Subject: Linear module for our picking stations

Hello,

We run small-parts picking stations at our customers' sites. The stations stay our property and our own technicians repair them. We need a motor-driven linear module: one horizontal axis with a carriage that takes our grippers. We expect to fit about 1,000 a year. It should be a mid-priced product: sound, but without extras that the job doesn't need.

The carriage has to travel 550 mm with 5 kg centred on it, reach 800 mm/s, and cover the full stroke in no more than 1.2 s. It should come back to the same place within 0.2 mm. It must find its own reference position. If the control fails at full speed and load, the axis has to stop within itself without damage.

The bay is 900 mm long, 95 mm wide and 190 mm high, cable plugs included. Please stay below 6.5 kg, so that one person can lift the axis in.

Our cabinets hold 48 V stepper drives, and we stock motors with the NEMA 23 flange, so please use that size. The frame below has holes for M5 screws in two rows 54 mm apart, seven to a row at 100 mm pitch, and 5 mm dowels 500 mm apart in one row. Gripper plates have four M4 screws on 45 x 40 mm and 3 mm dowels on 30 x 40 mm, the longer side along the travel in the first case and across it in the second.

The stations stand indoors, at room temperature, in cardboard dust. There is no water. They work two shifts, five days a week, and the bearings should last three years.

Repairs are done on site with hand tools. Adjusting the drive and changing the motor or a sensor must be possible with the axis bolted to its frame, and without soldering.

Regards,
Head of Station Engineering

**Design reasoning**

**What the moves ask of the drive**

At 800 mm/s the stroke takes 0.69 s plus one ramp. With 4 m/s² that is 0.55/0.8 + 0.8/4 = 0.89 s, inside the 1.2 s. I allow 0.75 kg for the carriage, so 5.75 kg moves and the ramp takes 5.75 × 4 = 23 N, plus friction. Two shifts for three years make about 12,000 hours.

**Belt or screw, and where the motor stands**

A ball screw with 10 mm lead would have to turn at 4,800 rpm, where a stepper has little torque left. A toothed belt on a 16-tooth pulley of 5 mm pitch moves 80 mm a turn and needs 600 rpm. The pitch radius is 12.73 mm, so a motor with 1.9 N m holding torque gives 1,900/12.73 = 149 N at stall. I count on half of that, 74 N, at 600 rpm, which leaves about 50 N for friction.

With a horizontal pulley shaft the motor would stick out sideways. Motor and coupling room are 76 + 43 mm long, which makes the axis 184 mm wide in a 95 mm bay. So the shaft is vertical, the belt runs on edge, and the motor stands on top of the drive end: 52 + 43 + 76 = 171 mm high. The price is a motor standing up at one end of the carriage's path.

**Keeping 300 N off the motor**

Each belt run is set to 150 N, no less than the stall force, so that neither goes slack. The pulley shaft then carries 300 N, about four times what the front bearing of such a motor usually takes. Putting the pulley straight on the motor would save height and two bearings, but overload the motor's own.

The pulley therefore gets its own C45 shaft in two 698 bearings, 27 mm apart between centres. The belt is 14 mm above the lower one, so the upper one takes 300 × 14/27 = 156 N. With a 2.24 kN rating that is over 80,000 hours at 600 rpm. The lower bearing stands on a lip in the drive housing. The upper one sits in the motor seat with 0.3 mm of float, so the two can't be forced against each other. A backlash-free jaw coupling rated at 5 N m passes on torque alone.

**An idler that is set from outside**

The idler has the same teeth as the drive pulley and runs on two 696 bearings, symmetrical about the belt, with 150 N on each. A 1.35 kN rating gives about 20,000 hours. Its pin is pressed into an aluminium plate that slides in the idler housing over 6 mm. Two M3 screws through the end plate draw it outward. They are level with the belt, so the pull doesn't tip the idler. Two M4 screws lock it from the sensors' side, where they can be reached with the axis bolted down.

Tension is set by ear. The belt weighs 57 g over 1.59 m, so a free run of 0.765 m at 150 N sounds at √(150/0.0358)/(2 × 0.765) = 42 Hz. In service the side cover opposite the sensors comes off. The run behind it is the clamped one: with the carriage at the start of its stroke, the 0.60 m from jaw to idler sounds at 54 Hz.

**Guide and carriage**

The belt is clamped 12.7 mm beside the guide's centre. At stall this twists the carriage with 149 × 12.7 = 1.9 N m. Two short blocks 46 mm apart on one 15 mm profile rail take it with 41 N each. A single block would carry it within its own length.

The slider is an inverted T with wings. Its web is 16 mm wide and passes through the slot in the body's roof. Four pads stand 1 mm above the cover and carry the gripper plate's threads and dowel holes.

**Closing the slot against cardboard dust**

Bellows fold to perhaps 80 mm at each end, and only 85 mm of length is in hand altogether. I use a stainless strip, 30 mm wide and 0.1 mm thick, over the 19 mm opening. Magnetic tapes hold it down. Inside the carriage it rises 7.3 mm over an acetal pad, and a sprung acetal deflector at each end lays it flat again. At a bend radius of 75 mm the strip sees 200,000 × 0.1/150 = 133 MPa. The strip must be magnetic, hence grade 430, rolled hard.

**The ends of travel**

Three slot sensors on a side rail give near limit, home and far limit. The carriage meets a polyurethane buffer 4.5 mm after a limit trips. Stopping from 300 mm/s in that distance takes 10 m/s², or 58 N, which the motor has. From 800 mm/s it can't be done, so the controller must brake within the stroke and latch a limit's first edge.

A runaway brings 5.75 × 0.8²/2 = 1.84 J to the buffer. I estimate 1 kN and 4.3 mm of squeeze. At 36 mm height this puts about 0.9 kN into each upper M4 of the housing (1,000 × 36 × 19/(5² + 19²)/2).

**Making a thousand a year**

Pieces sawn from one long section pay for an extrusion die: base, side covers, sensor rail and slider, all 6063-T6. One side cover serves both sides, turned end for end. The base's guide seat, underside and ends are milled afterwards. Both pulleys are cut from one toothed bar, with laser-cut flanges swaged on.

The housings, motor seat and tension plate are milled from 6061-T6. Die-casting tools would be spread over too few, and the bearing seats would need machining anyway. The cover, deflectors and wear pad are small mouldings. Flag, socket plate, clamp plate and nut plates are laser-cut.

**Wires, assembly and repair**

No wire moves. The sensors' wires lie in their rail, enter the base through a rubber sleeve and end in a five-pin socket. The motor's cable runs down a groove at the rear to a four-pin socket. Both sockets sit in a recess of the drive housing.

Guide, slider and housings go on first. Idler and pulley shaft follow, and the open belt is led round both in full view and clamped. Then come motor seat, motor, end plate and tension, and after them side covers, strip, carriage cover and sensors.

To change a motor, slacken the belt first, because the motor's four screws also hold the seat with the upper bearing. The coupling's jaws part as the motor lifts. With the socket plate unscrewed and drawn out, the motor's socket comes off it with one nut. Sensors have push-on plugs and two screws each. Hex keys and a 14 mm spanner fit all these screws and nuts.

**Check against the brief**

- **Stroke:** met, 550 mm within 581 mm between the buffers.
- **Speed and time with 5 kg:** to be tested. The calculation gives 800 mm/s and 0.89 s, but the motor's torque at 600 rpm and the friction are assumed. The load is about 18 times the rotor's inertia, so ramps must stay gentle.
- **Return within 0.2 mm:** to be tested. A full step is 80/200 = 0.4 mm, so the drive must microstep.
- **Reference position:** met, by the home sensor.
- **Runaway:** to be tested on the buffers. The limits alone stop only runs up to 300 mm/s. The payload sits above the buffer and tips the carriage; what this puts on the guide blocks and their screws must first be worked out from the grippers' centre of mass.
- **Bay:** met in size, 815 × 83 × 171 mm in 900 × 95 × 190 mm, but open in position. From the middle of the frame's holes the axis reaches 425 mm towards the plugs and 50.5 mm towards the sensors. If the holes are centred in the bay, the plugs have only 25 mm and the sensor rail stands out by 3 mm; then the frame's holes must change, or both the base's holes (lengthwise, for the plugs) and the rail. The buyer must say where the holes lie.
- **Mass:** met by estimate, 5 to 5.5 kg against 6.5 kg; to be weighed.
- **Motor, frame and gripper interfaces:** met, with seven M5 threads a row at 100 mm, rows 54 mm apart, and 5 mm dowel holes 500 mm apart; M4 on 45 × 40 mm and 3 mm dowel holes on 30 × 40 mm; and NEMA 23, for motors with an 8 mm shaft, 21 mm long. Whether the stocked motors have that shaft is still to be asked.
- **Three years:** met for the rotating bearings, with the idler lowest at 20,000 hours. Wear of guide, strip, pad and belt is to be tested.
- **Dust:** to be tested. The strip doesn't keep out water.
- **Repair in place:** met for tension and sensors, if both ends and both sides are left accessible, which the buyer has yet to confirm. Missed for the motor in a bay closed at 190 mm: it has to rise 28 mm to clear its seat and has only 19 mm. Taken off together with its seat, with the coupling's lower screw loosened, it needs only 17.5 mm to clear the end of the pulley shaft; this must be tried in such a bay before release. Spare motors must be stocked with their socket already soldered on.
- **Cost:** not costed.

One limit goes to the gripper designers. With the carriage hard on its buffer, anything higher than the motor seat's foot may reach only 65 mm from the carriage's centre towards the motor. The seat is 72 mm away when the carriage touches the buffer, so this leaves 7 mm for a squeeze that I estimate at 4.3 mm.

design.py (build123d, millimetres) builds the pieces and their assembly, and ends with product, the parts list, where each made piece names the folder of its shop programs. Its other words: bodies: what moves as one, the first standing still; joins: how the copies of a body hold; joints: a tree, each at 0 in the pose drawn; flexible: thin and springy; stops: copies that meet at the end of a range; couples: gears, screws, belts and cables; springs: their two ends; cables: drawn only; order: each copy with the way it comes from, and how far; show: about six seconds of the product at work; stands: false if it is held, hung or bolted down; mounted: what a wall, door or bench holds; bends: pressed aside as the other moves; in_place: wound, tied or threaded where it sits; carries: the load of its use; yearly: how many are made in a year; spec: the ratings, loads, sizes and flows of such a product; drives: what moves each axis; tools: tool points with their payload; tolerances: datums, sizes and fits that matter, by piece. Part 1 of 2:

FILE: design.py
"""Enclosed belt-driven linear module: 65 wide, 550 stroke, 80 lead, NEMA 23 stepper on top, three slot sensors."""
import math

from build123d import *


# ---------------------------------------------------------------- main sizes; heights count from the mounting face
WIDTH = 65
HEIGHT = 52
EDGE_R = 3
DRIVE_L, BODY_L, IDLER_L, END_T = 78, 694, 40, 3
BODY_X = DRIVE_L + BODY_L / 2
IDLER_FACE_X = DRIVE_L + BODY_L
END_X = IDLER_FACE_X + IDLER_L
MOTOR_X = 30
CARRIAGE_X = 148.5
STROKE = 550
LEAD_IN = 0.5
PITCH = {3: 0.5, 4: 0.7, 5: 0.8}  # ISO metric coarse
CLEAR = {3: 3.4, 4: 4.5}
SINK_D = 6.72  # head of ISO 10642 M3

# ---------------------------------------------------------------- base and side covers
FLOOR_T, WALL_Y, WALL_TOP, SEAM_Z = 4, 22.5, 31, 22
GUIDE_Z, GUIDE_PAD_Y, SHOULDER_H = 7, 10, 2
SKIRT_T, SIDE_T, ROOF_T, OPENING_Y, SIDE_L = 3, 2, 2.5, 9.5, BODY_L - 0.4
SIDE_SCREW_XS, SIDE_SCREW_Z = [160 * k for k in range(-2, 3)], 27
FOOT_Y, FOOT_XS, FOOT_DEEP = 27, [100 * k for k in range(-3, 4)], 10  # M5 from the machine's frame
FOOT_DOWELS, FOOT_DOWEL_D, FOOT_DOWEL_DEEP = [(-250, FOOT_Y), (250, FOOT_Y)], 5, 8
TIES = [(y, z) for y in (-27, 27) for z in (5, 19)]  # M4 from each housing into the base
TIE_GRIP, TIE_DEEP, TIE_BORE = 16, 10.5, 8
DOWELS, DOWEL_D, DOWEL_L, DOWEL_IN, DOWEL_PLAY = [(-26, 26.5), (26, 26.5)], 3, 12, 7, 0.02
WIRE_X, WIRE_Z, WIRE_SLOT_L, WIRE_SLOT_H = 89, 11.5, 16, 6  # the sensor wires' way into the base, which passes their plugs
SLEEVE_L, SLEEVE_BORE, SQUEEZE = 7, 3.6, 0.3  # sleeve and grommet are so much larger than their holes

# ---------------------------------------------------------------- dust strip
STRIP_L, STRIP_W, STRIP_R = 715, 30, 1.5
STRIP_T, RECESS, STRIP_PLAY = 0.1, 0.2, 0.3
STRIP_Z = HEIGHT - RECESS
STRIP_SCREW_IN, STRIP_SCREW_Y, STRIP_SCREW_DEEP = 5, 7.5, 6
ARCH_FLAT, ARCH_R, ARCH_ANGLE = 1, 75, 18  # the strip's way over the slider
ARCH_RUN = 2 * ARCH_R * math.sin(math.radians(ARCH_ANGLE))
ARCH_RISE = 2 * ARCH_R * (1 - math.cos(math.radians(ARCH_ANGLE)))
TAPE_W, TAPE_T, TAPE_Y = 3, 1, 12.5

# ---------------------------------------------------------------- miniature profile rail 15 with two short blocks
GUIDE_L, GUIDE_W, GUIDE_H, GUIDE_WAIST, GUIDE_SINK = 690, 15, 10, 12.6, 4.5
GUIDE_XS = [40 * k for k in range(-8, 9)]
BLOCK_L, BLOCK_STEEL, BLOCK_W, BLOCK_H, BLOCK_GAP, BLOCK_DEEP = 42.1, 26.7, 32, 16, 4, 4
BLOCK_XS = (-23, 23)
BLOCK_HOLES = [(x, y) for x in (-10, 10) for y in (-12.5, 12.5)]
SLIDER_HOLES = [(at + x, y) for at in BLOCK_XS for x, y in BLOCK_HOLES]

# ---------------------------------------------------------------- T5 belt and pulleys
BELT_PITCH, TEETH, BELT_W, BELT_BACK, BELT_Z = 5, 16, 15, 1, 39
BELT_TENSION = 150  # N in each run: no less than the motor's stall force, so that neither goes slack
BELT_TOOTH_H, BELT_TOOTH_TIP, BELT_TOOTH_ROOT = 1.2, 1.8, 2.65
LEAD = BELT_PITCH * TEETH
PITCH_R = LEAD / (2 * math.pi)
CENTRES = 765
IDLER_X = MOTOR_X + CENTRES
PULLEY_D, PULLEY_FACE = 24.6, 16
GROOVE_W, GROOVE_DEEP, GROOVE_FLANK, GROOVE_R = 2.96, 1.25, 25, 0.4  # T5 groove for up to 20 teeth, ISO 17396
FLANGE_D, FLANGE_T, FLANGE_SEAT, BEAD_D, BEAD_T = 27, 1, 19, 20, 0.4
PULLEY_END = PULLEY_FACE / 2 + FLANGE_T + BEAD_T
DRIVE_BEARING = (8, 19, 6)  # 698
IDLER_BEARING = (6, 15, 5)  # 696
DRIVE_SEAT_D, IDLER_SEAT_D, PIN_D = 19.01, 14.99, 5.99  # H7, N7 and g6: the ring that turns is tight, and the one that stands slides
IDLER_SEAT_BAND = (-0.013, 0.005)  # 15 N7, about the size as drawn
LIP_STAND = 0.15  # a lip stands this much higher before it is swaged
PULLEY_BORE, IDLER_LIP_D = 10, 13
SPACER_L, SPACER_BORE, SPACER_RIM_D, SPACER_RIM_L = 5, 6.2, 14.4, 3
IDLER_STACK = 2 * IDLER_BEARING[2] + SPACER_L
PIN_PRESS_D, PIN_PRESS_L, PIN_COLLAR_D, PIN_GROOVE_D, PIN_GROOVE_W, PIN_TIP = 6.03, 9.5, 8.5, 5.7, 0.8, 1  # groove to DIN 471
BELT_GAP, JAW_TEETH, JAW_GROOVE_W, JAW_GROOVE_TOP, JAW_GROOVE_H, JAW_BOSS_L, JAW_BOSS_H = 20, 7, 2, 3, 1.3, 18, 0.9
JAW_L = BELT_GAP + 2 * JAW_TEETH * BELT_PITCH
JAW_GROOVE_XS = [side * (BELT_GAP / 2 + (k + 0.5) * BELT_PITCH) for side in (-1, 1) for k in range(JAW_TEETH)]
CLAMP_T, CLAMP_XS, CLAMP_DEEP = 3, (-5, 5), 9.5

# ---------------------------------------------------------------- drive end
SEAT_L, SEAT_R = 60, 5
SEAT_T, SPIGOT_H, SPIGOT_PLAY, PILOT_PLAY = 43, 3, 0.05, 0.05
CHAMBER_D, CHAMBER_Z, PILOT_LAND, KEY_HOLE = 53, 5, 4, 7  # the coupling's room in the seat
MOTOR_Z = HEIGHT + SEAT_T
MOTOR_SIDE, MOTOR_R, MOTOR_RELIEF, MOTOR_RELIEF_R, MOTOR_HOLE = 57, 3.5, 17.5, 4, 5
MOTOR_HOLES = [(x * 47.14 / 2, y * 47.14 / 2) for x in (-1, 1) for y in (-1, 1)]  # NEMA 23
MOTOR_L, MOTOR_FRONT, MOTOR_REAR, MOTOR_SCREW_DEEP = 76, 5, 14, 9
PILOT_D, PILOT_H, SHAFT_D, SHAFT_L, SHAFT_FLAT, SHAFT_FLAT_L = 38.1, 1.6, 8, 21, 3.5, 15  # NEMA 23
WELL_D, WELL_REACH, WELL_W, WELL_R, DECK_Z = 50, 28.5, 34, 5.5, 28  # the pulley's room
BEARING_LIP_D, BEARING_RELIEF, BEARING_FLOAT = 16.5, 0.5, 0.3  # the lower bearing stands on its lip, and the upper one floats
BEARING_ZS = (DECK_Z - DRIVE_BEARING[2], HEIGHT - SPIGOT_H)
LEAD_GROOVE_W, LEAD_GROOVE_DEEP = 7, 2  # down the rear of seat and housing
WINDOW_Y, WINDOW_W, WINDOW_H = 12.5, 5, 19  # the belt's ways through both housings
TUNNEL_W, TUNNEL_H, TUNNEL_Z = 48, 16, 12  # the wires' room
NICHE_H, NICHE_DEEP = 26, 10  # open below and to both sides, where the fingers turn the plugs' rings
PANEL_T, PANEL_PLAY, PANEL_SCREWS, PANEL_SCREW_DEEP = 3, 0.5, [(-28, TUNNEL_Z), (28, TUNNEL_Z)], 6
SOCKET_Y, SOCKET_HOLE, SOCKET_PC, SOCKET_CUPS = 16, 12.2, 5.4, 10  # GX12
GROMMET_BORE, GROMMET_D, GROMMET_L, GROMMET_RIM, GROMMET_RIM_T, GROMMET_Z, LEAD_SLIT = 4, 7, 10, 10, 1, 16, 3

# ---------------------------------------------------------------- drive shaft and jaw coupling
JOURNAL_D, PULLEY_SEAT_D, SHAFT_END_D = 8.009, 10.02, 7.99  # m5 in the bearings, p6 in the pulley, g6 in the coupling
SHOULDER_D, COLLAR_D, COLLAR_T, RELIEF_W, RELIEF_DEEP, SHAFT_CHAMFER, CENTRE_D = 11, 14, 1, 1, 0.2, 0.3, 3
KEY_W, KEY_L, KEY_SUNK, KEYWAY_TO = 3, 16, 1.8, 6.4  # DIN 6885
COUPLING_D, COUPLING_L, HUB_L, HUB_SLIT, HUB_SCREW_Y, HUB_GRIP = 25, 25, 9, 1, 8.5, 3
SPIDER_D, SPIDER_PLAY, CLAW_ANGLE = 12, 0.5, 60
COUPLING_Z = MOTOR_Z - SHAFT_L + HUB_L - COUPLING_L  # the motor's shaft ends flush with the inner face of its hub
DRIVE_SHAFT_TOP = COUPLING_Z + HUB_L - SPIDER_PLAY

# ---------------------------------------------------------------- end stops
# 5.75 kg at full speed, with the motor still pushing, squeeze a bumper 4.3 mm with 1 kN; it has 13.5 mm of polyurethane over its steel
BUMPER_D, BUMPER_TIP, BUMPER_H, BUMPER_Z = 15, 12.6, 15, 36
STUD_L, STUD_PLATE_D, STUD_PLATE_T, STUD_DEEP = 6, 13, 1.5, 7.5
BUMPER_RECESS_D, BUMPER_SUNK = 18, 5  # in the drive housing; the carriage rests on either bumper with its flag in that limit's beam

# ---------------------------------------------------------------- idler end, inside
FRONT_WALL, ROOM_W, ROOM_Z, ROOM_TOP, ROOM_R = 6, 45, 19, 49, 5.5
CELLAR_L, CELLAR_W, CELLAR_H, CELLAR_R = 32, 38, 16, 5.5
TENSION_TRAVEL, TENSION_MID = 6, IDLER_X - IDLER_FACE_X  # the idler's travel, and its middle from the housing's face
PLATE_L, PLATE_T, PLATE_CHEEK_Y, PLATE_PLAY = 26, 10, 15, 0.2
PLATE_CHAMFER = ROOM_R + 0.5  # clears the room's round corners, so that the plate bears on its flat faces
PLATE_W, PLATE_H = ROOM_W - PLATE_PLAY, ROOM_TOP - ROOM_Z - PLATE_PLAY
TENSION_YS, TENSION_DEEP = (-18.5, 18.5), 13  # level with the belt, so that its pull does not tip the idler
LOCK_XS, LOCK_Z, LOCK_RECESS_W, LOCK_SUNK = (-6.5, 6.5), 32.5, 11, 6  # reached from the sensors' side while the axis is bolted down
END_SCREWS, END_SCREW_DEEP = [(y, z) for y in (-26, 26) for z in (12, 45)], 8

# ---------------------------------------------------------------- carriage
COVER_L, CARRIAGE_W, COVER_R, COVER_RECESS_W, COVER_RECESS = 106, 56, 5, 33, 1.2
PAD_SPAN, PAD_GAP, PAD_Y, PAD_PLAY = 61, 15, 17, 0.25
LOAD_HOLES = [(x, y) for x in (-22.5, 22.5) for y in (-20, 20)]  # M4
LOAD_DOWELS = [(x, y) for x in (-15, 15) for y in (-20, 20)]  # 3 H7
PAD_Z, LOAD_DEEP, LOAD_DOWEL_DEEP = 66, 8.5, 6
SLIDER_L, SOLE_Y, SOLE_T, WEB_Y, WEB_TOP, WING_L, WING_T = 88, 18, 5.5, 8, 50, 38, 4
SLIDER_Z, WING_Z = GUIDE_Z + BLOCK_H, HEIGHT + 1
WING_FLAT_L, WING_STEP = 25, 1.5  # the wing steps down, 1 mm clear of the strip's slopes
EAR_Y, EAR_Z, WING_R, HEAD_BORE, HEAD_DEEP = 25.5, 63, 3.5, 6, 3
COVER_T, COVER_LIP_H, COVER_PLAY, COVER_FILLET, DRAFT = 2, 3, 0.1, 0.5, 0.5
COVER_SCREW_XS, CARRIAGE_SCREW_Z = (-40, 40), 58
COVER_NOTCH_W, COVER_NOTCH_H = 7, 1.2  # over the strip's screws while a bumper is squeezed
WEAR_L, WEAR_W, WEAR_T, WEAR_R, WEAR_PLAY, WEAR_RIB_X, WEAR_RIB_R, WEAR_SCREW_DEEP = 17, 31, 2.4, 2, 0.2, 6.5, 1.4, 8.5
WEAR_Z = WING_Z + WING_T - 1.2
PIVOT_X, PIVOT_Z, PIVOT_D, PIVOT_Y, PIVOT_PLAY = 34, 57, 3, 20.5, 0.2
NOSE_X, NOSE_R, DEFLECTOR_W, DEFLECTOR_T = 13, 0.8, 33.4, 2
SPRING_X, SPRING_D, SPRING_WIRE, SPRING_FREE, PEG_D, PEG_H, KEEPER_D = 9, 4.4, 0.4, 8.5, 3.3, 1.5, 2.4
SPRING_Z = PIVOT_Z + DEFLECTOR_T / 2
SPRING_L = EAR_Z - SPRING_Z
FLAG_W, FLAG_T, FLAG_WIDE_Y, TONGUE_W, FLAG_R, TONGUE_R = 14.5, 1, 37, 5, 2, 1
FLAG_Z, FLAG_TOP, TONGUE_Z, FLAG_XS, FLAG_SCREW_Z = 52.8, 62.8, 28.5, (-3.5, 3.5), 59.7
FLAG_LEG_Y = -EAR_Y - FLAG_T  # its screws' heads lie under the cover

# ---------------------------------------------------------------- sensor rail and slot sensors
RAIL_W, RAIL_RIM, RAIL_WALL, RAIL_GAP = 18, 1.5, 2.5, 10.4
RAIL_Y = -(WIDTH + RAIL_W) / 2
RAIL_SCREW_XS = (25 - BODY_L / 2, 0, BODY_L / 2 - 25)
RAIL_Z, RAIL_TOP, RAIL_SHEET, LIP_Z, RAIL_SCREW_Z, RAIL_ACCESS_D = 7.5, 23.5, 1.5, 20.3, 17.5, 8.2
SENSOR_L, SENSOR_W, SENSOR_TAB, SENSOR_SLOT, SENSOR_BEAM, SENSOR_TOWER, SENSOR_SHELF = 22.2, 13.6, 7, 5, 11, 7, 3.2
SENSOR_HOLES = [(3.5, -3.5), (3.5, 3.5)]
TERMINAL_L, TERMINAL_YS = 6.2, [2.54 * (k - 1.5) for k in range(4)]
SENSOR_TAB_T, SENSOR_BODY_H, SENSOR_H, TERMINAL_Z = 3, 6.5, 15.5, 3.5
SENSORS = [(145, 180), (145, 0), (700, 0)]  # near limit, home, far limit: x of the tab's end, and the way the terminals point
NUT_L, NUT_W, NUT_T, NUT_X = 16, 12.6, 3, 8.5  # long enough to bridge the notches of the rail's screws
LEDGE_Z, LEDGE_T, RAIL_SLOT_L, RAIL_SLOT_H = 15.5, 1.2, 17, 4  # the nuts lie on two ledges, and the wires below them
PLUG_L, PLUG_W, PLUG_H, PLUG_Z = 11, 13, 5, 1

TRAVEL = [DRIVE_L - BUMPER_SUNK + BUMPER_H + SLIDER_L / 2 - CARRIAGE_X, IDLER_FACE_X - BUMPER_H - SLIDER_L / 2 - CARRIAGE_X]  # bumper to bumper
UP, DOWN, LEFT, RIGHT, FRONT, BACK = (0, 0, 1), (0, 0, -1), (-1, 0, 0), (1, 0, 0), (0, -1, 0), (0, 1, 0)
ON_BASE = (Align.CENTER, Align.CENTER, Align.MIN)
HANGING = (Align.CENTER, Align.CENTER, Align.MAX)


# ================================================================ shared features
def facing(way, *points):
    """A place at each point, with its z axis along way."""
    return [Plane(point, z_dir=way).location for point in points]


def turned(*outline):
    """A solid of revolution about z through (radius, z) corners."""
    with BuildPart(mode=Mode.PRIVATE) as body:
        with BuildSketch(Plane.XZ):
            Polygon(*outline, align=None)
        revolve(axis=Axis.Z)
    return body.part


def tap_drill_depth(d, depth):
    return depth + 2 * PITCH[d]


def tapped_hole(d, depth):
    """A blind metric thread below z = 0, with its deeper tapping hole."""
    core, floor = (d - PITCH[d]) / 2, -tap_drill_depth(d, depth)
    return turned((0, 0), (d / 2, 0), (d / 2, -depth), (core, -depth), (core, floor), (0, floor - 0.6 * core))


def reamed_hole(d, depth):
    """A blind reamed hole below z = 0, with a lead-in and the drill's point."""
    core = d / 2 - 0.1
    return turned((0, 0), (d / 2 + 0.3, 0), (d / 2, -0.3), (d / 2, -depth), (core, -depth), (core, -depth - 1), (0, -depth - 1 - 0.6 * core))


def sunk_hole(depth):
    """A countersunk clearance hole for M3 below z = 0."""
    r = CLEAR[3] / 2
    return turned((0, 0), (SINK_D / 2, 0), (r, r - SINK_D / 2), (r, -depth), (0, -depth))


def cut(feature, places):
    """Subtracts a feature at each place from the part that is being built."""
    add([place * feature for place in places], mode=Mode.SUBTRACT)


def corners(sketch, *points):
    """The sketch's vertices at these points."""
    return [v for v in sketch.vertices() if any(math.dist((v.X, v.Y), p) < 0.01 for p in points)]


# ================================================================ body
def base_section(stock=0):
    """Across y and z; stock stands on the underside and on the guide's seat and shoulder."""
    out, step, seat, shoulder = WIDTH / 2, WIDTH / 2 - SKIRT_T, GUIDE_Z + stock, GUIDE_W / 2 - stock
    wall = [(out, -stock), (out, SEAM_Z), (step, SEAM_Z), (step, WALL_TOP), (WALL_Y, WALL_TOP), (WALL_Y, FLOOR_T), (GUIDE_PAD_Y, FLOOR_T)]
    pad = [(GUIDE_PAD_Y, GUIDE_Z + SHOULDER_H), (shoulder, GUIDE_Z + SHOULDER_H), (shoulder, seat), (-GUIDE_PAD_Y, seat)]
    with BuildSketch(mode=Mode.PRIVATE) as section:
        Polygon(*wall, *pad, *[(-y, z) for y, z in wall[::-1]], align=None)
        fillet(corners(section, (WALL_Y, FLOOR_T), (-WALL_Y, FLOOR_T)), 2)
        fillet(corners(section, *[(s * y, z) for s in (-1, 1) for y, z in (wall[3], wall[4], wall[6])]), 0.5)
    return section.sketch


def make_base():
    section = base_section()
    with BuildPart() as base:
        extrude(Plane.YZ * section, amount=BODY_L / 2, both=True)
        with Locations(*[(x, 0, GUIDE_Z) for x in GUIDE_XS]):
            Hole(3 / 2)
        cut(tapped_hole(5, FOOT_DEEP), facing(DOWN, *[(x, y, 0) for x in FOOT_XS for y in (-FOOT_Y, FOOT_Y)]))
        cut(reamed_hole(FOOT_DOWEL_D, FOOT_DOWEL_DEEP), facing(DOWN, *[(x, y, 0) for x, y in FOOT_DOWELS]))
        for end in (-1, 1):
            cut(tapped_hole(4, TIE_DEEP), facing((end, 0, 0), *[(end * BODY_L / 2, y, z) for y, z in TIES]))
            with Locations(*facing((end, 0, 0), *[(end * BODY_L / 2, y, z) for y, z in DOWELS])):
                CounterSinkHole(DOWEL_D / 2, DOWEL_D / 2 + 0.3, DOWEL_IN, 90)
        with BuildSketch(Plane.XZ):  # threads for the side covers, through both walls
            with Locations(*[(x, SIDE_SCREW_Z) for x in SIDE_SCREW_XS]):
                Circle(3 / 2)
        extrude(amount=WIDTH / 2, both=True, mode=Mode.SUBTRACT)
        with BuildSketch(Plane.XZ.offset(WALL_Y)):  # threads for the sensor rail
            with Locations(*[(x, RAIL_SCREW_Z) for x in RAIL_SCREW_XS]):
                Circle(3 / 2)
        extrude(amount=WIDTH / 2 - WALL_Y, mode=Mode.SUBTRACT)
        with BuildSketch(Plane.XZ.offset(WALL_Y)):
            with Locations((WIRE_X - BODY_X, WIRE_Z)):
                SlotOverall(WIRE_SLOT_L, WIRE_SLOT_H)
        extrude(amount=WIDTH / 2 - WALL_Y, mode=Mode.SUBTRACT)
    return base.part


def side_cover_section():
    out, roof, ledge = WIDTH / 2, HEIGHT - ROOF_T, STRIP_W / 2 + STRIP_PLAY
    with BuildSketch(mode=Mode.PRIVATE) as section:
        Polygon((out, SEAM_Z), (out, HEIGHT), (ledge, HEIGHT), (ledge, STRIP_Z), (OPENING_Y, STRIP_Z), (OPENING_Y, roof), (out - SIDE_T, roof),
                (out - SIDE_T, WALL_TOP + 2), (out - SKIRT_T, WALL_TOP + 1), (out - SKIRT_T, SEAM_Z), align=None)
        fillet(corners(section, (out, HEIGHT)), EDGE_R)
        fillet(corners(section, (out - SIDE_T, roof)), 1.5)
        fillet(corners(section, (OPENING_Y, roof), (OPENING_Y, STRIP_Z), (out, SEAM_Z)), 0.4)
        with Locations((TAPE_Y, STRIP_Z - TAPE_T / 2)):
            Rectangle(TAPE_W + 0.4, TAPE_T, mode=Mode.SUBTRACT)
    return section.sketch


def make_side_cover():
    section = side_cover_section()
    with BuildPart() as cover:
        extrude(Plane.YZ * section, amount=SIDE_L / 2, both=True)
        cut(sunk_hole(SKIRT_T), facing(BACK, *[(x, WIDTH / 2, SIDE_SCREW_Z) for x in SIDE_SCREW_XS]))
    return cover.part


def make_dust_strip():
    """Flat when free; drawn as it lies, arched over the slider. Its underside is at z = 0 and the arch's middle at x = 0."""
    middle, sin, cos = BODY_X - CARRIAGE_X, math.sin(math.radians(ARCH_ANGLE)), math.cos(math.radians(ARCH_ANGLE))
    ends, foot = (middle - STRIP_L / 2, middle + STRIP_L / 2), ARCH_FLAT + ARCH_RUN
    with BuildPart() as strip:
        with BuildSketch(Plane.XZ):
            with BuildLine():
                for t in (0, STRIP_T):
                    Line((-ARCH_FLAT, ARCH_RISE + t), (ARCH_FLAT, ARCH_RISE + t))
                    for side, end in zip((-1, 1), ends):
                        turn = (side * (ARCH_FLAT + (ARCH_R + t) * sin), ARCH_RISE - ARCH_R + (ARCH_R + t) * cos)
                        TangentArc((side * ARCH_FLAT, ARCH_RISE + t), turn, tangent=(side, 0))
                        TangentArc((side * foot, t), turn, tangent=(-side, 0))
                        Line((side * foot, t), (end, t))
                for end in ends:
                    Line((end, 0), (end, STRIP_T))
            make_face()
        extrude(amount=STRIP_W / 2, both=True)
        fillet(strip.edges().filter_by(Axis.Z), STRIP_R)
        with Locations((middle, 0, 0)):
            with GridLocations(BODY_L + 2 * STRIP_SCREW_IN, 2 * STRIP_SCREW_Y, 2, 2):
                Hole(CLEAR[3] / 2)
    return strip.part


# ================================================================ housings
def body_face_features(x, inward, length, wall, bumper_sunk=0):
    """What both housings have where they meet the base: the face is at x, and the housing lies toward inward (1 or -1)."""
    way = (-inward, 0, 0)
    with BuildSketch(Plane.XY.offset(HEIGHT)) as recess:
        with Locations((x, 0)):
            RectangleRounded(STRIP_L - BODY_L + 2 * STRIP_PLAY, STRIP_W + 2 * STRIP_PLAY, STRIP_R + STRIP_PLAY)
    extrude(recess.sketch, amount=-RECESS, mode=Mode.SUBTRACT)
    with BuildSketch(Plane.YZ.offset(x)) as windows:
        with Locations((-WINDOW_Y, BELT_Z), (WINDOW_Y, BELT_Z)):
            SlotOverall(WINDOW_H, WINDOW_W, rotation=90)
    extrude(windows.sketch, amount=inward * wall, mode=Mode.SUBTRACT)
    cut(tapped_hole(3, STRIP_SCREW_DEEP), facing(UP, *[(x + inward * STRIP_SCREW_IN, y, STRIP_Z) for y in (-STRIP_SCREW_Y, STRIP_SCREW_Y)]))
    cut(reamed_hole(DOWEL_D + DOWEL_PLAY, DOWEL_L - DOWEL_IN + 1), facing(way, *[(x, y, z) for y, z in DOWELS]))
    if bumper_sunk:
        with Locations(*facing(way, (x, 0, BUMPER_Z))):
            Cylinder(BUMPER_RECESS_D / 2, bumper_sunk, align=HANGING, mode=Mode.SUBTRACT)
    cut(tapped_hole(4, STUD_DEEP), facing(way, (x + inward * bumper_sunk, 0, BUMPER_Z)))
    tie = turned((0, 0), (CLEAR[4] / 2, 0), (CLEAR[4] / 2, -TIE_GRIP), (TIE_BORE / 2, -TIE_GRIP), (TIE_BORE / 2, -length), (0, -length))
    cut(tie, facing(way, *[(x, y, z) for y, z in TIES]))


def lead_groove(height):
    """For the motor's flat cable, down the rear face."""
    with Locations((-SEAT_L / 2, 0)):
        Box(2 * LEAD_GROOVE_DEEP, LEAD_GROOVE_W, height, align=ON_BASE, mode=Mode.SUBTRACT)


def make_drive_housing():
    """About the motor's axis."""
    face, shoulder = DRIVE_L - MOTOR_X, BEARING_ZS[0]
    with BuildPart() as housing:
        with BuildSketch() as plan:
            with Locations((DRIVE_L / 2 - MOTOR_X, 0)):
                Rectangle(DRIVE_L, WIDTH)
            fillet(plan.vertices().group_by(Axis.X)[0], SEAT_R)
        extrude(amount=HEIGHT)
        fillet(housing.faces().sort_by(Axis.Z)[-1].edges().sort_by(Axis.X)[:-1], EDGE_R)
        r, seat, lip = WELL_D / 2, DRIVE_SEAT_D / 2, BEARING_LIP_D / 2  # the pulley's well, which centres the motor seat, and the bearing's seat below it
        well = turned((0, HEIGHT), (r + LEAD_IN, HEIGHT), (r, HEIGHT - LEAD_IN), (r, DECK_Z), (seat + LEAD_IN, DECK_Z), (seat, DECK_Z - LEAD_IN),
                      (seat, shoulder), (lip, shoulder), (lip, shoulder - BEARING_RELIEF), (0, shoulder - BEARING_RELIEF))
        add(well, mode=Mode.SUBTRACT)
        with BuildSketch(Plane.XY.offset(DECK_Z)):
            with Locations((WELL_REACH / 2, 0)):
                RectangleRounded(WELL_REACH, WELL_W, WELL_R)
        extrude(amount=HEIGHT, mode=Mode.SUBTRACT)
        with BuildSketch(Plane.YZ.offset(-MOTOR_X)):
            with Locations((0, TUNNEL_Z)):
                SlotOverall(TUNNEL_W, TUNNEL_H)
        extrude(amount=DRIVE_L, mode=Mode.SUBTRACT)
        with Locations((-MOTOR_X, 0)):  # niche for the sockets
            Box(2 * NICHE_DEEP, WIDTH, NICHE_H, align=ON_BASE, mode=Mode.SUBTRACT)
        lead_groove(HEIGHT)
        cut(tapped_hole(3, PANEL_SCREW_DEEP), facing(LEFT, *[(NICHE_DEEP - MOTOR_X, y, z) for y, z in PANEL_SCREWS]))
        cut(tapped_hole(4, MOTOR_SCREW_DEEP), facing(UP, *[(x, y, HEIGHT) for x, y in MOTOR_HOLES]))
        body_face_features(face, -1, DRIVE_L, face - WELL_REACH + WELL_R, BUMPER_SUNK)
    return housing.part


def make_motor_seat():
    """The lid of the pulley's well: it holds the upper bearing, and encloses the coupling under the motor."""
    seat, lip, chamber, pilot = DRIVE_SEAT_D / 2, BEARING_LIP_D / 2, CHAMBER_D / 2, (PILOT_D + PILOT_PLAY) / 2
    shoulder, roof = DRIVE_BEARING[2] + BEARING_FLOAT - SPIGOT_H, SEAT_T - PILOT_LAND
    inside = turned((0, -SPIGOT_H), (seat + LEAD_IN, -SPIGOT_H), (seat, LEAD_IN - SPIGOT_H), (seat, shoulder), (lip, shoulder), (lip, CHAMBER_Z),
                    (chamber, CHAMBER_Z), (chamber, roof), (pilot, roof), (pilot, SEAT_T - LEAD_IN), (pilot + LEAD_IN, SEAT_T), (0, SEAT_T))
    with BuildPart() as lid:
        with BuildSketch():
            RectangleRounded(SEAT_L, WIDTH, SEAT_R)
        extrude(amount=SEAT_T)
        Cylinder((WELL_D - SPIGOT_PLAY) / 2, SPIGOT_H, align=HANGING)
        chamfer(lid.edges().group_by(Axis.Z)[0], LEAD_IN)
        add(inside, mode=Mode.SUBTRACT)
        with Locations(*MOTOR_HOLES):
            Hole(CLEAR[4] / 2)
        lead_groove(SEAT_T)
        with Locations(*facing(LEFT, (0, HUB_SCREW_Y, COUPLING_Z + HUB_L / 2 - HEIGHT))):  # the key's way to the coupling's lower screw
            Cylinder(KEY_HOLE / 2, SEAT_L / 2, align=ON_BASE, mode=Mode.SUBTRACT)
    return lid.part


def socket_plate_outline():
    with BuildSketch(mode=Mode.PRIVATE) as outline:
        with Locations((0, NICHE_H / 2)):
            RectangleRounded(WIDTH - 2 * PANEL_PLAY, NICHE_H - 2 * PANEL_PLAY, 1)
        with Locations((-SOCKET_Y, TUNNEL_Z), (SOCKET_Y, TUNNEL_Z)):
            Circle(SOCKET_HOLE / 2, mode=Mode.SUBTRACT)
        with Locations(*PANEL_SCREWS):
            Circle(CLEAR[3] / 2, mode=Mode.SUBTRACT)
        with Locations((0, GROMMET_Z)):  # the slit lets the motor's leads out with their socket on
            Circle((GROMMET_D - SQUEEZE) / 2, mode=Mode.SUBTRACT)
            Rectangle(LEAD_SLIT, NICHE_H, align=(Align.CENTER, Align.MIN), mode=Mode.SUBTRACT)
    return outline.sketch


def make_socket_plate():
    outline = socket_plate_outline()
    with BuildPart() as plate:
        extrude(outline, amount=PANEL_T)
    return plate.part


def make_idler_housing():
    """From the face that meets the base."""
    with BuildPart() as housing:
        Box(IDLER_L, WIDTH, HEIGHT, align=(Align.MIN, Align.CENTER, Align.MIN))
        fillet(housing.edges().filter_by(Axis.X).group_by(Axis.Z)[-1], EDGE_R)
        with BuildSketch(Plane.YZ.offset(FRONT_WALL)):  # the idler's room
            with Locations((0, (ROOM_Z + ROOM_TOP) / 2)):
                RectangleRounded(ROOM_W, ROOM_TOP - ROOM_Z, ROOM_R)
        extrude(amount=IDLER_L, mode=Mode.SUBTRACT)
        chamfer(housing.faces().sort_by(Axis.X)[-1].inner_wires().edges(), LEAD_IN)
        with BuildSketch():  # lightening pocket
            with Locations((IDLER_L / 2, 0)):
                RectangleRounded(CELLAR_L, CELLAR_W, CELLAR_R)
        extrude(amount=CELLAR_H, mode=Mode.SUBTRACT)
        for width, depth in ((LOCK_RECESS_W, LOCK_SUNK), (CLEAR[4], (WIDTH - ROOM_W) / 2)):  # recess and slot for the locking screws
            with BuildSketch(Plane.XZ.offset(WIDTH / 2)):
                with Locations((TENSION_MID, LOCK_Z)):
                    SlotCenterToCenter(LOCK_XS[1] - LOCK_XS[0] + TENSION_TRAVEL, width)
            extrude(amount=-depth, mode=Mode.SUBTRACT)
        cut(tapped_hole(3, END_SCREW_DEEP), facing(RIGHT, *[(IDLER_L, y, z) for y, z in END_SCREWS]))
        body_face_features(0, 1, IDLER_L, FRONT_WALL)
    return housing.part


def make_end_plate():
    """Lying on its inner face; x is the body's width and y its height."""
    with BuildPart() as plate:
        with Locations((0, 0, END_T)):
            Box(WIDTH, HEIGHT, 2 * END_T, align=(Align.CENTER, Align.MIN, Align.MAX))
        fillet(plate.edges().group_by(Axis.Z)[-1].sort_by(Axis.Y)[1:] + plate.edges().filter_by(Axis.Z).group_by(Axis.Y)[-1], EDGE_R)
        split(bisect_by=Plane.XY)
        cut(sunk_hole(END_T), facing(UP, *[(y, z, END_T) for y, z in END_SCREWS + [(y, BELT_Z) for y in TENSION_YS]]))
    return plate.part


# ================================================================ belt drive
def pulley_section():
    """Toothed pulley bar, with a groove about +x."""
    r, slope = PULLEY_D / 2, math.tan(math.radians(GROOVE_FLANK))
    flank = [(r - GROOVE_DEEP, GROOVE_W / 2 - GROOVE_DEEP * slope), (r + 1, GROOVE_W / 2 + slope)]
    with BuildSketch(mode=Mode.PRIVATE) as section:
        Circle(r)
        with PolarLocations(0, TEETH):
            Polygon(*[(x, -y) for x, y in flank], *flank[::-1], align=None, mode=Mode.SUBTRACT)
        fillet(section.vertices(), GROOVE_R)
    return section.sketch


def toothed_rim(swaged):
    """The teeth between two flange seats, about the belt's middle. Each seat ends in a lip that is swaged over its flange."""
    face, seat, section = PULLEY_FACE / 2, FLANGE_SEAT / 2, pulley_section()
    lip = [(seat, face + FLANGE_T), (BEAD_D / 2, face + FLANGE_T), (BEAD_D / 2, PULLEY_END)] if swaged else [(seat, PULLEY_END + LIP_STAND)]
    half = [*lip, (0, lip[-1][1])]
    core = turned(*[(r, -z) for r, z in half[::-1]], *half)
    with BuildPart(mode=Mode.PRIVATE) as rim:
        extrude(section, amount=face, both=True)
        add(core)
    return rim.part


def make_drive_pulley(swaged=True):
    rim, r, end = toothed_rim(swaged), PULLEY_BORE / 2, PULLEY_END + LIP_STAND
    mouth = r + LEAD_IN + LIP_STAND
    with BuildPart() as pulley:
        add(rim)
        add(turned((0, -end), (mouth, -end), (r, LEAD_IN - PULLEY_END), (r, PULLEY_END - LEAD_IN), (mouth, end), (0, end)), mode=Mode.SUBTRACT)
        Box(KEYWAY_TO, KEY_W, 2 * end, align=(Align.MIN, Align.CENTER, Align.CENTER), mode=Mode.SUBTRACT)
    return pulley.part


def drive_shaft_heights():
    """From the belt's middle: lower end, shoulder for the lower bearing, the pulley's stop, shoulder for the upper bearing, upper end."""
    return BEARING_ZS[0] - BELT_Z, DECK_Z - BELT_Z, -PULLEY_END, BEARING_ZS[1] - BELT_Z, DRIVE_SHAFT_TOP - BELT_Z


def make_drive_shaft():
    """Its collar sets the pulley level with the idler."""
    tip, lower, stop, upper, top = drive_shaft_heights()
    journal, seat, end, c = JOURNAL_D / 2, PULLEY_SEAT_D / 2, SHAFT_END_D / 2, SHAFT_CHAMFER
    centre, centre_deep = CENTRE_D / 2, CENTRE_D / 2 / math.tan(math.radians(30))
    with BuildPart() as shaft:
        with BuildSketch(Plane.XZ):
            Polygon((0, tip + centre_deep), (centre, tip), (journal - c, tip), (journal, tip + c), (journal, lower), (SHOULDER_D / 2, lower), (SHOULDER_D / 2, stop - COLLAR_T),
                    (COLLAR_D / 2, stop - COLLAR_T), (COLLAR_D / 2, stop), (seat, stop), (seat, upper - c), (seat - c, upper), (journal, upper), (journal, upper + DRIVE_BEARING[2]),
                    (end, upper + DRIVE_BEARING[2]), (end, top - c), (end - c, top), (centre, top), (0, top - centre_deep), align=None)
            with Locations((journal - RELIEF_DEEP, lower - RELIEF_W), (seat - RELIEF_DEEP, stop), (journal - RELIEF_DEEP, upper)):  # reliefs for the grinding wheel
                Rectangle(RELIEF_DEEP, RELIEF_W, align=Align.MIN, mode=Mode.SUBTRACT)
        revolve(axis=Axis.Z)
        with BuildSketch(Plane.YZ.offset(PULLEY_BORE / 2 - KEY_SUNK)):
            SlotOverall(KEY_L, KEY_W, rotation=90)
        extrude(amount=KEY_W, mode=Mode.SUBTRACT)
    return shaft.part


def make_idler_pulley(swaged=True):
    rim, r, end = toothed_rim(swaged), IDLER_SEAT_D / 2, PULLEY_END + LIP_STAND
    with BuildPart() as pulley:
        add(rim)
        add(turned((0, -end), (r + LEAD_IN + LIP_STAND, -end), (r, LEAD_IN - PULLEY_END), (r, IDLER_STACK / 2), (IDLER_LIP_D / 2, IDLER_STACK / 2),
                   (IDLER_LIP_D / 2, end), (0, end)), mode=Mode.SUBTRACT)
    return pulley.part


def flange_outline():
    with BuildSketch(mode=Mode.PRIVATE) as outline:
        Circle(FLANGE_D / 2)
        Circle(FLANGE_SEAT / 2 + 0.1, mode=Mode.SUBTRACT)
    return outline.sketch


def make_pulley_flange():
    outline = flange_outline()
    with BuildPart() as flange:
        extrude(outline, amount=FLANGE_T / 2, both=True)
    return flange.part


def make_idler_spacer():
    """Between the inner rings; its rim keeps it in line until the pin is through."""
    with BuildPart() as spacer:
        Cylinder(PIN_COLLAR_D / 2, SPACER_L)
        Cylinder(SPACER_RIM_D / 2, SPACER_RIM_L)
        Hole(SPACER_BORE / 2)
    return spacer.part


def make_idler_pin():
    """From the underside of its collar."""
    r, collar = PIN_D / 2, BELT_Z - IDLER_STACK / 2 - ROOM_Z - PLATE_T
    groove = collar + IDLER_STACK
    top = groove + PIN_GROOVE_W + PIN_TIP
    with BuildPart() as pin:
        with BuildSketch(Plane.XZ):
            Polygon((0, -PIN_PRESS_L), (PIN_PRESS_D / 2 - 0.3, -PIN_PRESS_L), (PIN_PRESS_D / 2, 0.8 - PIN_PRESS_L), (PIN_PRESS_D / 2, 0), (PIN_COLLAR_D / 2, 0),
                    (PIN_COLLAR_D / 2, collar), (r, collar), (r, top - 0.3), (r - 0.3, top), (0, top), align=None)
            with Locations((PIN_GROOVE_D / 2, groove)):
                Rectangle(r, PIN_GROOVE_W, align=Align.MIN, mode=Mode.SUBTRACT)
        revolve(axis=Axis.Z)
    return pin.part


def make_tension_plate():
    """About the idler's axis. Its two cheeks guide it in the housing, and take the tension screws; the near one is locked against the wall."""
    r = IDLER_BEARING[0] / 2
    with BuildPart() as plate:
        with Locations((0, -PLATE_PLAY / 2)):
            Box(PLATE_L, PLATE_W, PLATE_H, align=ON_BASE)
        chamfer(plate.edges().filter_by(Axis.X), PLATE_CHAMFER)
        with Locations((0, 0, PLATE_T)):
            Box(PLATE_L, 2 * PLATE_CHEEK_Y, PLATE_H, align=ON_BASE, mode=Mode.SUBTRACT)
            CounterSinkHole(r, r + LEAD_IN, counter_sink_angle=90)
        with Locations(*facing(FRONT, *[(x, -ROOM_W / 2, LOCK_Z - ROOM_Z) for x in LOCK_XS])):
            Hole(4 / 2, ROOM_W / 2 - PLATE_CHEEK_Y)
        cut(tapped_hole(3, TENSION_DEEP), facing(RIGHT, *[(PLATE_L / 2, y, BELT_Z - ROOM_Z) for y in TENSION_YS]))
    return plate.part


def belt_point(s, r):
    """s along the pitch line, from where the clamped run leaves the drive pulley; r from the line of centres."""
    half = CENTRES + LEAD / 2
    lap, s = divmod(s % (2 * half), half)
    angle = max(s - CENTRES, 0) / PITCH_R
    x, y = min(s, CENTRES) + r * math.sin(angle), r * math.cos(angle)
    return (CENTRES - x, -y) if lap else (x, y)


def make_belt():
    """Open T5 belt about the drive pulley's axis; its ends lie in the jaw."""
    land, back, clamp = PULLEY_D / 2, PULLEY_D / 2 + BELT_BACK, CARRIAGE_X - MOTOR_X
    tooth = [(-BELT_TOOTH_ROOT / 2, land), (-BELT_TOOTH_TIP / 2, land - BELT_TOOTH_H), (BELT_TOOTH_TIP / 2, land - BELT_TOOTH_H), (BELT_TOOTH_ROOT / 2, land), (BELT_PITCH / 2, land)]
    count = round((2 * CENTRES + LEAD) / BELT_PITCH)
    with BuildPart() as belt:
        with BuildSketch():
            with Locations((CENTRES / 2, 0)):
                SlotCenterToCenter(CENTRES, 2 * back)
            Polygon(*[belt_point(clamp + (k + 0.5) * BELT_PITCH + u, r) for k in range(count) for u, r in tooth], align=None, mode=Mode.SUBTRACT)
            with Locations((clamp, land)):
                Rectangle(BELT_GAP, land, mode=Mode.SUBTRACT)
        extrude(amount=BELT_W / 2, both=True)
    return belt.part


def make_belt_jaw():
    """Lying on its back; the belt's teeth go into its grooves."""
    top, w, mouth = PULLEY_D / 2 - WEB_Y, JAW_GROOVE_W / 2, JAW_GROOVE_TOP / 2
    knee = (mouth - w) / math.tan(math.radians(30))
    with BuildPart() as jaw:
        with BuildSketch(Plane.XZ):
            Rectangle(JAW_L, top, align=(Align.CENTER, Align.MIN))
            Rectangle(JAW_BOSS_L, top + JAW_BOSS_H, align=(Align.CENTER, Align.MIN))
            with Locations(*[(x, top) for x in JAW_GROOVE_XS]):
                Polygon((-mouth, 0), (-w, -knee), (-w, -JAW_GROOVE_H), (w, -JAW_GROOVE_H), (w, -knee), (mouth, 0), align=None, mode=Mode.SUBTRACT)
        extrude(amount=BELT_W / 2, both=True)
        with Locations(*[(x, 0) for x in CLAMP_XS]):
            Hole(CLEAR[4] / 2)
    return jaw.part


def clamp_plate_outline():
    with BuildSketch(mode=Mode.PRIVATE) as outline:
        RectangleRounded(JAW_L, BELT_W, 2)
        with Locations(*[(x, 0) for x in CLAMP_XS]):
            Circle(CLEAR[4] / 2, mode=Mode.SUBTRACT)
    return outline.sketch


def make_clamp_plate():
    outline = clamp_plate_outline()
    with BuildPart() as plate:
        extrude(outline, amount=CLAMP_T)
    return plate.part


# ================================================================ carriage
def slider_section(stock=0):
    """Across y and z: sole, web, wings and cheeks; stock stands on the pads and on the blocks' seat."""
    sole, seat, lip, out = SLIDER_Z + SOLE_T, SLIDER_Z - stock, BLOCK_W / 2 - stock, CARRIAGE_W / 2
    half = [(SOLE_Y, sole), (WEB_Y, sole), (WEB_Y, WING_Z), (out, WING_Z), (out, PAD_Z + stock), (PAD_Y, PAD_Z + stock), (PAD_Y, WING_Z + WING_T)]
    under = [(-SOLE_Y, seat), (lip, seat), (lip, SLIDER_Z - SHOULDER_H), (SOLE_Y, SLIDER_Z - SHOULDER_H)]
    with BuildSketch(mode=Mode.PRIVATE) as section:
        Polygon(*half, *[(-y, z) for y, z in half[::-1]], *under, align=None)
        fillet(corners(section, *[(s * y, z) for s in (-1, 1) for y, z in half[:4] + half[-1:]]), 0.8)
    return section.sketch


def make_slider():
    section, out = slider_section(), CARRIAGE_W / 2
    with BuildPart() as slider:
        extrude(Plane.YZ * section, amount=SLIDER_L / 2, both=True)
        with BuildSketch(Plane.XY.offset(EAR_Z)):  # the four pads are left standing
            Rectangle(SLIDER_L, CARRIAGE_W)
            with GridLocations((PAD_SPAN + PAD_GAP) / 2, 1, 2, 1):
                Rectangle((PAD_SPAN - PAD_GAP) / 2, CARRIAGE_W, mode=Mode.SUBTRACT)
        extrude(amount=PAD_Z - EAR_Z, mode=Mode.SUBTRACT)
        with BuildSketch(Plane.XY.offset(WING_Z)):  # the flag's seat; the ears step in under the cover's skirt
            with GridLocations(SLIDER_L, 2 * (EAR_Y + 5), 2, 2):
                Rectangle(SLIDER_L - PAD_SPAN, 10)
            with Locations((0, -out)):
                Rectangle(PAD_GAP, 2 * (out - EAR_Y))
        extrude(amount=PAD_Z - WING_Z, mode=Mode.SUBTRACT)
        with BuildSketch(Plane.XY.offset(EAR_Z - COVER_FILLET)):  # the ears stay clear of the rounding under the cover's roof
            with GridLocations(SLIDER_L, 1, 2, 1):
                Rectangle(SLIDER_L - PAD_SPAN, CARRIAGE_W)
        extrude(amount=PAD_Z - WING_Z, mode=Mode.SUBTRACT)
        for floor, between in ((WEB_TOP, WING_L), (WING_Z + WING_T - WING_STEP, WING_FLAT_L)):  # room for the strip's slopes and the deflectors
            with BuildSketch(Plane.XY.offset(floor)):
                with GridLocations(SLIDER_L + between, 1, 2, 1):
                    RectangleRounded(SLIDER_L, 2 * PAD_Y, WING_R)
            extrude(amount=PAD_Z - floor, mode=Mode.SUBTRACT)
        with BuildSketch(Plane.XY.offset(PIVOT_Z - PIVOT_D / 2)):  # notches for the deflectors' pivots
            with GridLocations(2 * PIVOT_X, 1, 2, 1):
                SlotCenterToCenter(2 * PIVOT_Y, PIVOT_D + PIVOT_PLAY, rotation=90)
        extrude(amount=PAD_Z - WING_Z, mode=Mode.SUBTRACT)
        with BuildSketch(Plane.XY.offset(WEAR_Z)):  # seat of the wear pad
            RectangleRounded(WEAR_L + 2 * WEAR_PLAY, WEAR_W + 2 * WEAR_PLAY, WEAR_R + WEAR_PLAY)
        extrude(amount=PAD_Z - WING_Z, mode=Mode.SUBTRACT)
        cut(tapped_hole(3, WEAR_SCREW_DEEP), facing(UP, (0, 0, WEAR_Z)))
        with Locations(*[(x, y, PAD_Z) for x, y in SLIDER_HOLES]):
            CounterBoreHole(CLEAR[3] / 2, HEAD_BORE / 2, PAD_Z - SLIDER_Z - SOLE_T + HEAD_DEEP)
        cut(tapped_hole(4, LOAD_DEEP), facing(UP, *[(x, y, PAD_Z) for x, y in LOAD_HOLES]))
        cut(reamed_hole(DOWEL_D, LOAD_DOWEL_DEEP), facing(UP, *[(x, y, PAD_Z) for x, y in LOAD_DOWELS]))
        cut(tapped_hole(4, CLAMP_DEEP), facing(BACK, *[(x, WEB_Y, BELT_Z) for x in CLAMP_XS]))
        with Locations(*facing(FRONT, *[(x, -EAR_Y, FLAG_SCREW_Z) for x in FLAG_XS])):
            Hole(3 / 2, EAR_Y - PAD_Y)
        with BuildSketch(Plane.XZ):  # threads for the cover
            with Locations(*[(x, CARRIAGE_SCREW_Z) for x in COVER_SCREW_XS]):
                Circle(3 / 2)
        extrude(amount=out, both=True, mode=Mode.SUBTRACT)
    return slider.part


def make_wear_pad():
    """The strip slides over its two ribs, which touch the arch from inside."""
    rib_z = STRIP_Z + ARCH_RISE - ARCH_R + math.sqrt((ARCH_R - WEAR_RIB_R) ** 2 - (WEAR_RIB_X - ARCH_FLAT) ** 2) - WEAR_Z
    with BuildPart() as pad:
        with BuildSketch():
            RectangleRounded(WEAR_L, WEAR_W, WEAR_R)
        extrude(amount=WEAR_T)
        with BuildSketch(Plane.XZ):
            with Locations(*[(side * WEAR_RIB_X, rib_z) for side in (-1, 1)]):
                Circle(WEAR_RIB_R)
        extrude(amount=WEAR_W / 2 - WEAR_R, both=True)
        cut(sunk_hole(WEAR_T), facing(UP, (0, 0, WEAR_T)))
    return pad.part


def cover_outside():
    """The cover as a solid, which the mould's cavity forms."""
    with BuildPart(mode=Mode.PRIVATE) as outside:
        with BuildSketch(Plane.XY.offset(WING_Z)):
            RectangleRounded(COVER_L, CARRIAGE_W, COVER_R)
            with GridLocations((PAD_SPAN + PAD_GAP) / 2, CARRIAGE_W, 2, 2):
                Rectangle((PAD_SPAN - PAD_GAP) / 2 + 2 * PAD_PLAY, CARRIAGE_W - 2 * (PAD_Y - PAD_PLAY), mode=Mode.SUBTRACT)
        extrude(amount=EAR_Z + COVER_T - WING_Z, taper=DRAFT)
        for end in (-1, 1):
            with BuildSketch(Plane.XY.offset(WING_Z + COVER_LIP_H)):
                with Locations((end * COVER_L / 2, 0)):
                    Rectangle(2 * COVER_RECESS, COVER_RECESS_W)
            extrude(amount=PAD_Z - WING_Z, taper=-DRAFT, mode=Mode.SUBTRACT)
    return outside.part


def cover_inside():
    """The room under the cover, which the mould's core forms."""
    keeper = EAR_Z - PIVOT_Z - PIVOT_D / 2 - PIVOT_PLAY
    with BuildPart(mode=Mode.PRIVATE) as inside:
        with BuildSketch(Plane.XY.offset(EAR_Z)):
            RectangleRounded(COVER_L - 2 * COVER_T, 2 * (EAR_Y + COVER_PLAY), COVER_R - COVER_T)
            with GridLocations(COVER_L, 1, 2, 1):  # the end walls follow the recesses
                RectangleRounded(2 * (COVER_RECESS + COVER_T), COVER_RECESS_W + 2 * COVER_T, 1.5, mode=Mode.SUBTRACT)
            Rectangle(PAD_SPAN, CARRIAGE_W + 2)
        extrude(amount=WING_Z - EAR_Z, taper=-DRAFT)
        fillet([edge for edge in inside.edges().group_by(Axis.Z)[-1] if abs(edge.center().X) > PAD_SPAN / 2 + 1], COVER_FILLET)
        with Locations(*[(0, y, WING_Z) for y in (-STRIP_SCREW_Y, STRIP_SCREW_Y)]):  # notches in both end walls
            Box(COVER_L, COVER_NOTCH_W, COVER_NOTCH_H, align=ON_BASE)
        with Locations((0, 0, EAR_Z)):
            with GridLocations(2 * (PIVOT_X + SPRING_X), 1, 2, 1):  # pegs for the springs
                Cone(PEG_D / 2 - 0.2, PEG_D / 2, PEG_H, align=HANGING, mode=Mode.SUBTRACT)
            with GridLocations(2 * PIVOT_X, 2 * (PIVOT_Y - 1), 2, 2):  # keepers over the deflectors' pivots
                Cone(KEEPER_D / 2 - 0.15, KEEPER_D / 2, keeper, align=HANGING, mode=Mode.SUBTRACT)
    return inside.part


def make_carriage_cover():
    outside, inside = cover_outside(), cover_inside()
    with BuildPart() as cover:
        add(outside)
        add(inside, mode=Mode.SUBTRACT)
        for side in (-1, 1):
            cut(sunk_hole(CARRIAGE_W / 2 - EAR_Y), facing((0, side, 0), *[(x, side * CARRIAGE_W / 2, CARRIAGE_SCREW_Z) for x in COVER_SCREW_XS]))
    return cover.part

def make_deflector():
    """About its pivot; the nose at +x lays the strip down."""
    half, nose = DEFLECTOR_T / 2, STRIP_Z + STRIP_T + NOSE_R - PIVOT_Z
    with BuildPart() as deflector:
        with BuildSketch(Plane.XZ):
            Rectangle(NOSE_X + half, DEFLECTOR_T, align=(Align.MIN, Align.CENTER))
        extrude(amount=DEFLECTOR_W / 2, both=True)
        with BuildSketch(Plane.XZ):
            Circle(PIVOT_D / 2)
        extrude(amount=PIVOT_Y, both=True)
        with BuildSketch(Plane.XZ) as rib:
            Polygon((NOSE_X - half, -half), (NOSE_X - NOSE_R, nose), (NOSE_X + NOSE_R, nose), (NOSE_X + half, -half), align=None)
            with Locations((NOSE_X, nose)):
                Circle(NOSE_R)
        extrude(amount=STRIP_W / 2 - 1, both=True)
        for side in (-1, 1):  # draft on the nose's ends
            with BuildSketch(Plane.YZ):
                Polygon(*[(side * y, z) for y, z in ((STRIP_W / 2 - 1, -half), (STRIP_W / 2 - 1.5, nose - NOSE_R), (STRIP_W / 2, nose - NOSE_R), (STRIP_W / 2, -half))][::side], align=None)
            extrude(amount=NOSE_X + half, mode=Mode.SUBTRACT)
        with Locations((SPRING_X, 0, half)):
            Cone(PEG_D / 2, PEG_D / 2 - 0.2, PEG_H, align=ON_BASE)
    return deflector.part


def make_deflector_spring():
    with BuildPart() as spring:
        Cylinder(SPRING_D / 2, SPRING_L, align=ON_BASE)
        Hole(SPRING_D / 2 - SPRING_WIRE)
    return spring.part


def make_flag():
    leg, tongue = FLAG_LEG_Y, RAIL_Y + FLAG_T / 2
    with BuildPart() as flag:
        with BuildSketch(Plane.YZ) as section:
            Polygon((leg + FLAG_T, FLAG_TOP), (leg, FLAG_TOP), (leg, FLAG_Z + FLAG_T), (tongue - FLAG_T, FLAG_Z + FLAG_T), (tongue - FLAG_T, TONGUE_Z),
                    (tongue, TONGUE_Z), (tongue, FLAG_Z), (leg + FLAG_T, FLAG_Z), align=None)
            for corner, r in (((leg, FLAG_Z + FLAG_T), FLAG_R), ((leg + FLAG_T, FLAG_Z), FLAG_R + FLAG_T), ((tongue, FLAG_Z), TONGUE_R), ((tongue - FLAG_T, FLAG_Z + FLAG_T), TONGUE_R + FLAG_T)):
                fillet(corners(section, corner), r)
        extrude(amount=FLAG_W / 2, both=True)
        with Locations((-TONGUE_W / 2 - FLAG_W / 2, -FLAG_WIDE_Y, TONGUE_Z), (TONGUE_W / 2 + FLAG_W / 2, -FLAG_WIDE_Y, TONGUE_Z)):
            Box(FLAG_W, RAIL_W, FLAG_TOP, align=(Align.CENTER, Align.MAX, Align.MIN), mode=Mode.SUBTRACT)
        with Locations(*facing(FRONT, *[(x, leg, FLAG_SCREW_Z) for x in FLAG_XS])):
            Hole(CLEAR[3] / 2, FLAG_T)
    return flag.part


# ================================================================ sensor rail
def sensor_rail_section():
    out, rim, wall, lip = RAIL_W / 2, RAIL_W / 2 - RAIL_RIM, RAIL_W / 2 - RAIL_WALL, RAIL_GAP / 2
    half = [(out, RAIL_Z), (out, RAIL_TOP), (rim, RAIL_TOP), (rim, LIP_Z), (lip, LIP_Z), (lip, LIP_Z - RAIL_SHEET), (wall, LIP_Z - RAIL_SHEET),
            (wall, LEDGE_Z), (lip, LEDGE_Z), (lip, LEDGE_Z - LEDGE_T), (wall, LEDGE_Z - LEDGE_T), (wall, RAIL_Z + RAIL_SHEET)]
    with BuildSketch(mode=Mode.PRIVATE) as section:
        Polygon(*half, *[(-y, z) for y, z in half[::-1]], align=None)
        fillet(corners(section, *[(s * y, z) for s in (-1, 1) for y, z in half[:3] + half[-1:]]), 0.4)
    return section.sketch


def make_sensor_rail():
    section, wall = sensor_rail_section(), RAIL_W / 2 - RAIL_WALL
    with BuildPart() as rail:
        extrude(Plane.YZ * section, amount=BODY_L / 2, both=True)
        screws = facing(FRONT, *[(x, wall, RAIL_SCREW_Z) for x in RAIL_SCREW_XS])
        cut(sunk_hole(RAIL_WALL), screws)
        with Locations(*screws):  # the screws' way in, which notches both lips
            Cylinder(RAIL_ACCESS_D / 2, RAIL_W, align=ON_BASE, mode=Mode.SUBTRACT)
        with BuildSketch(Plane.XZ.offset(-wall)):  # open to the end, so that the wires go in with their plugs on
            with Locations((-BODY_L / 2, WIRE_Z)):
                SlotOverall(2 * RAIL_SLOT_L, RAIL_SLOT_H)
        extrude(amount=-RAIL_WALL, mode=Mode.SUBTRACT)
    return rail.part


def nut_plate_outline():
    with BuildSketch(mode=Mode.PRIVATE) as outline:
        with Locations((NUT_X, 0)):
            RectangleRounded(NUT_L, NUT_W, 1)
    return outline.sketch


def make_nut_plate():
    outline = nut_plate_outline()
    with BuildPart() as nut:
        extrude(outline, amount=NUT_T)
        with Locations(*SENSOR_HOLES):
            Hole(3 / 2)
    return nut.part


# ================================================================ bought units
def motor_section():
    with BuildSketch(mode=Mode.PRIVATE) as section:
        Rectangle(MOTOR_SIDE, MOTOR_SIDE)
        with GridLocations(2 * MOTOR_RELIEF + MOTOR_SIDE, 2 * MOTOR_RELIEF + MOTOR_SIDE, 2, 2):
            RectangleRounded(MOTOR_SIDE, MOTOR_SIDE, MOTOR_RELIEF_R, mode=Mode.SUBTRACT)
        fillet([v for v in section.vertices() if max(abs(v.X), abs(v.Y)) > MOTOR_SIDE / 2 - 0.01], 1.5)
    return section.sketch


def make_motor_flange():
    """The motor stands shaft down on its flange's face, z = 0."""
    with BuildPart() as flange:
        with BuildSketch():
            RectangleRounded(MOTOR_SIDE, MOTOR_SIDE, MOTOR_R)
        extrude(amount=MOTOR_FRONT)
        Cylinder(PILOT_D / 2, PILOT_H, align=HANGING)
        Hole(SHAFT_D / 2 + 0.05)
        with Locations(*MOTOR_HOLES):
            Hole(MOTOR_HOLE / 2)
    return flange.part


def make_motor_stator():
    section = motor_section()
    with BuildPart() as stator:
        extrude(Plane.XY.offset(MOTOR_FRONT) * section, amount=MOTOR_L - MOTOR_FRONT - MOTOR_REAR)
    return stator.part


def make_motor_cap():
    section = motor_section()
    with BuildPart() as cap:
        extrude(Plane.XY.offset(MOTOR_L - MOTOR_REAR) * section, amount=MOTOR_REAR)
        fillet(cap.edges().group_by(Axis.Z)[-1], 1)
        with Locations((-MOTOR_SIDE / 2, 0, MOTOR_L - MOTOR_REAR + 1)):  # outlet of the leads
            Box(9, 8, 9, align=ON_BASE, mode=Mode.SUBTRACT)
    return cap.part


def make_motor_shaft():
    with BuildPart() as shaft:
        with Locations((0, 0, -SHAFT_L)):
            Cylinder(SHAFT_D / 2, SHAFT_L + MOTOR_FRONT - 0.1, align=ON_BASE)
        chamfer(shaft.edges().group_by(Axis.Z)[0], LEAD_IN)
        with Locations((SHAFT_FLAT, 0, -SHAFT_L)):
            Box(SHAFT_D, SHAFT_D, SHAFT_FLAT_L, align=(Align.MIN, Align.CENTER, Align.MIN), mode=Mode.SUBTRACT)
    return shaft.part


def claws(turn, angle, inner):
    """Two opposite sectors of the coupling's rim."""
    with BuildSketch(mode=Mode.PRIVATE) as section:
        with PolarLocations(0, 2, turn):
            Polygon((0, 0), *[(COUPLING_D, side * COUPLING_D * math.tan(math.radians(angle / 2))) for side in (-1, 1)], align=None)
        Circle(COUPLING_D / 2, mode=Mode.INTERSECT)
        Circle(inner / 2, mode=Mode.SUBTRACT)
    return section.sketch


def make_coupling_hub():
    """From its outer face; a screw draws its slit shut."""
    section = claws(0, CLAW_ANGLE, SPIDER_D + 2 * SPIDER_PLAY)
    with BuildPart() as hub:
        Cylinder(COUPLING_D / 2, HUB_L, align=ON_BASE)
        extrude(Plane.XY.offset(HUB_L) * section, amount=COUPLING_L - 2 * HUB_L - SPIDER_PLAY)
        with Locations(*facing(DOWN, (0, 0, 0))):
            CounterSinkHole(SHAFT_D / 2, SHAFT_D / 2 + SHAFT_CHAMFER, counter_sink_angle=90)
        Box(HUB_SLIT, COUPLING_D, HUB_L, align=(Align.CENTER, Align.MIN, Align.MIN), mode=Mode.SUBTRACT)
        cut(turned((0, -COUPLING_D), (3 / 2, -COUPLING_D), (3 / 2, 0), (CLEAR[3] / 2, 0), (CLEAR[3] / 2, HUB_GRIP), (HEAD_BORE / 2, HUB_GRIP), (HEAD_BORE / 2, COUPLING_D), (0, COUPLING_D)),
            facing(LEFT, (0, HUB_SCREW_Y, HUB_L / 2)))
    return hub.part
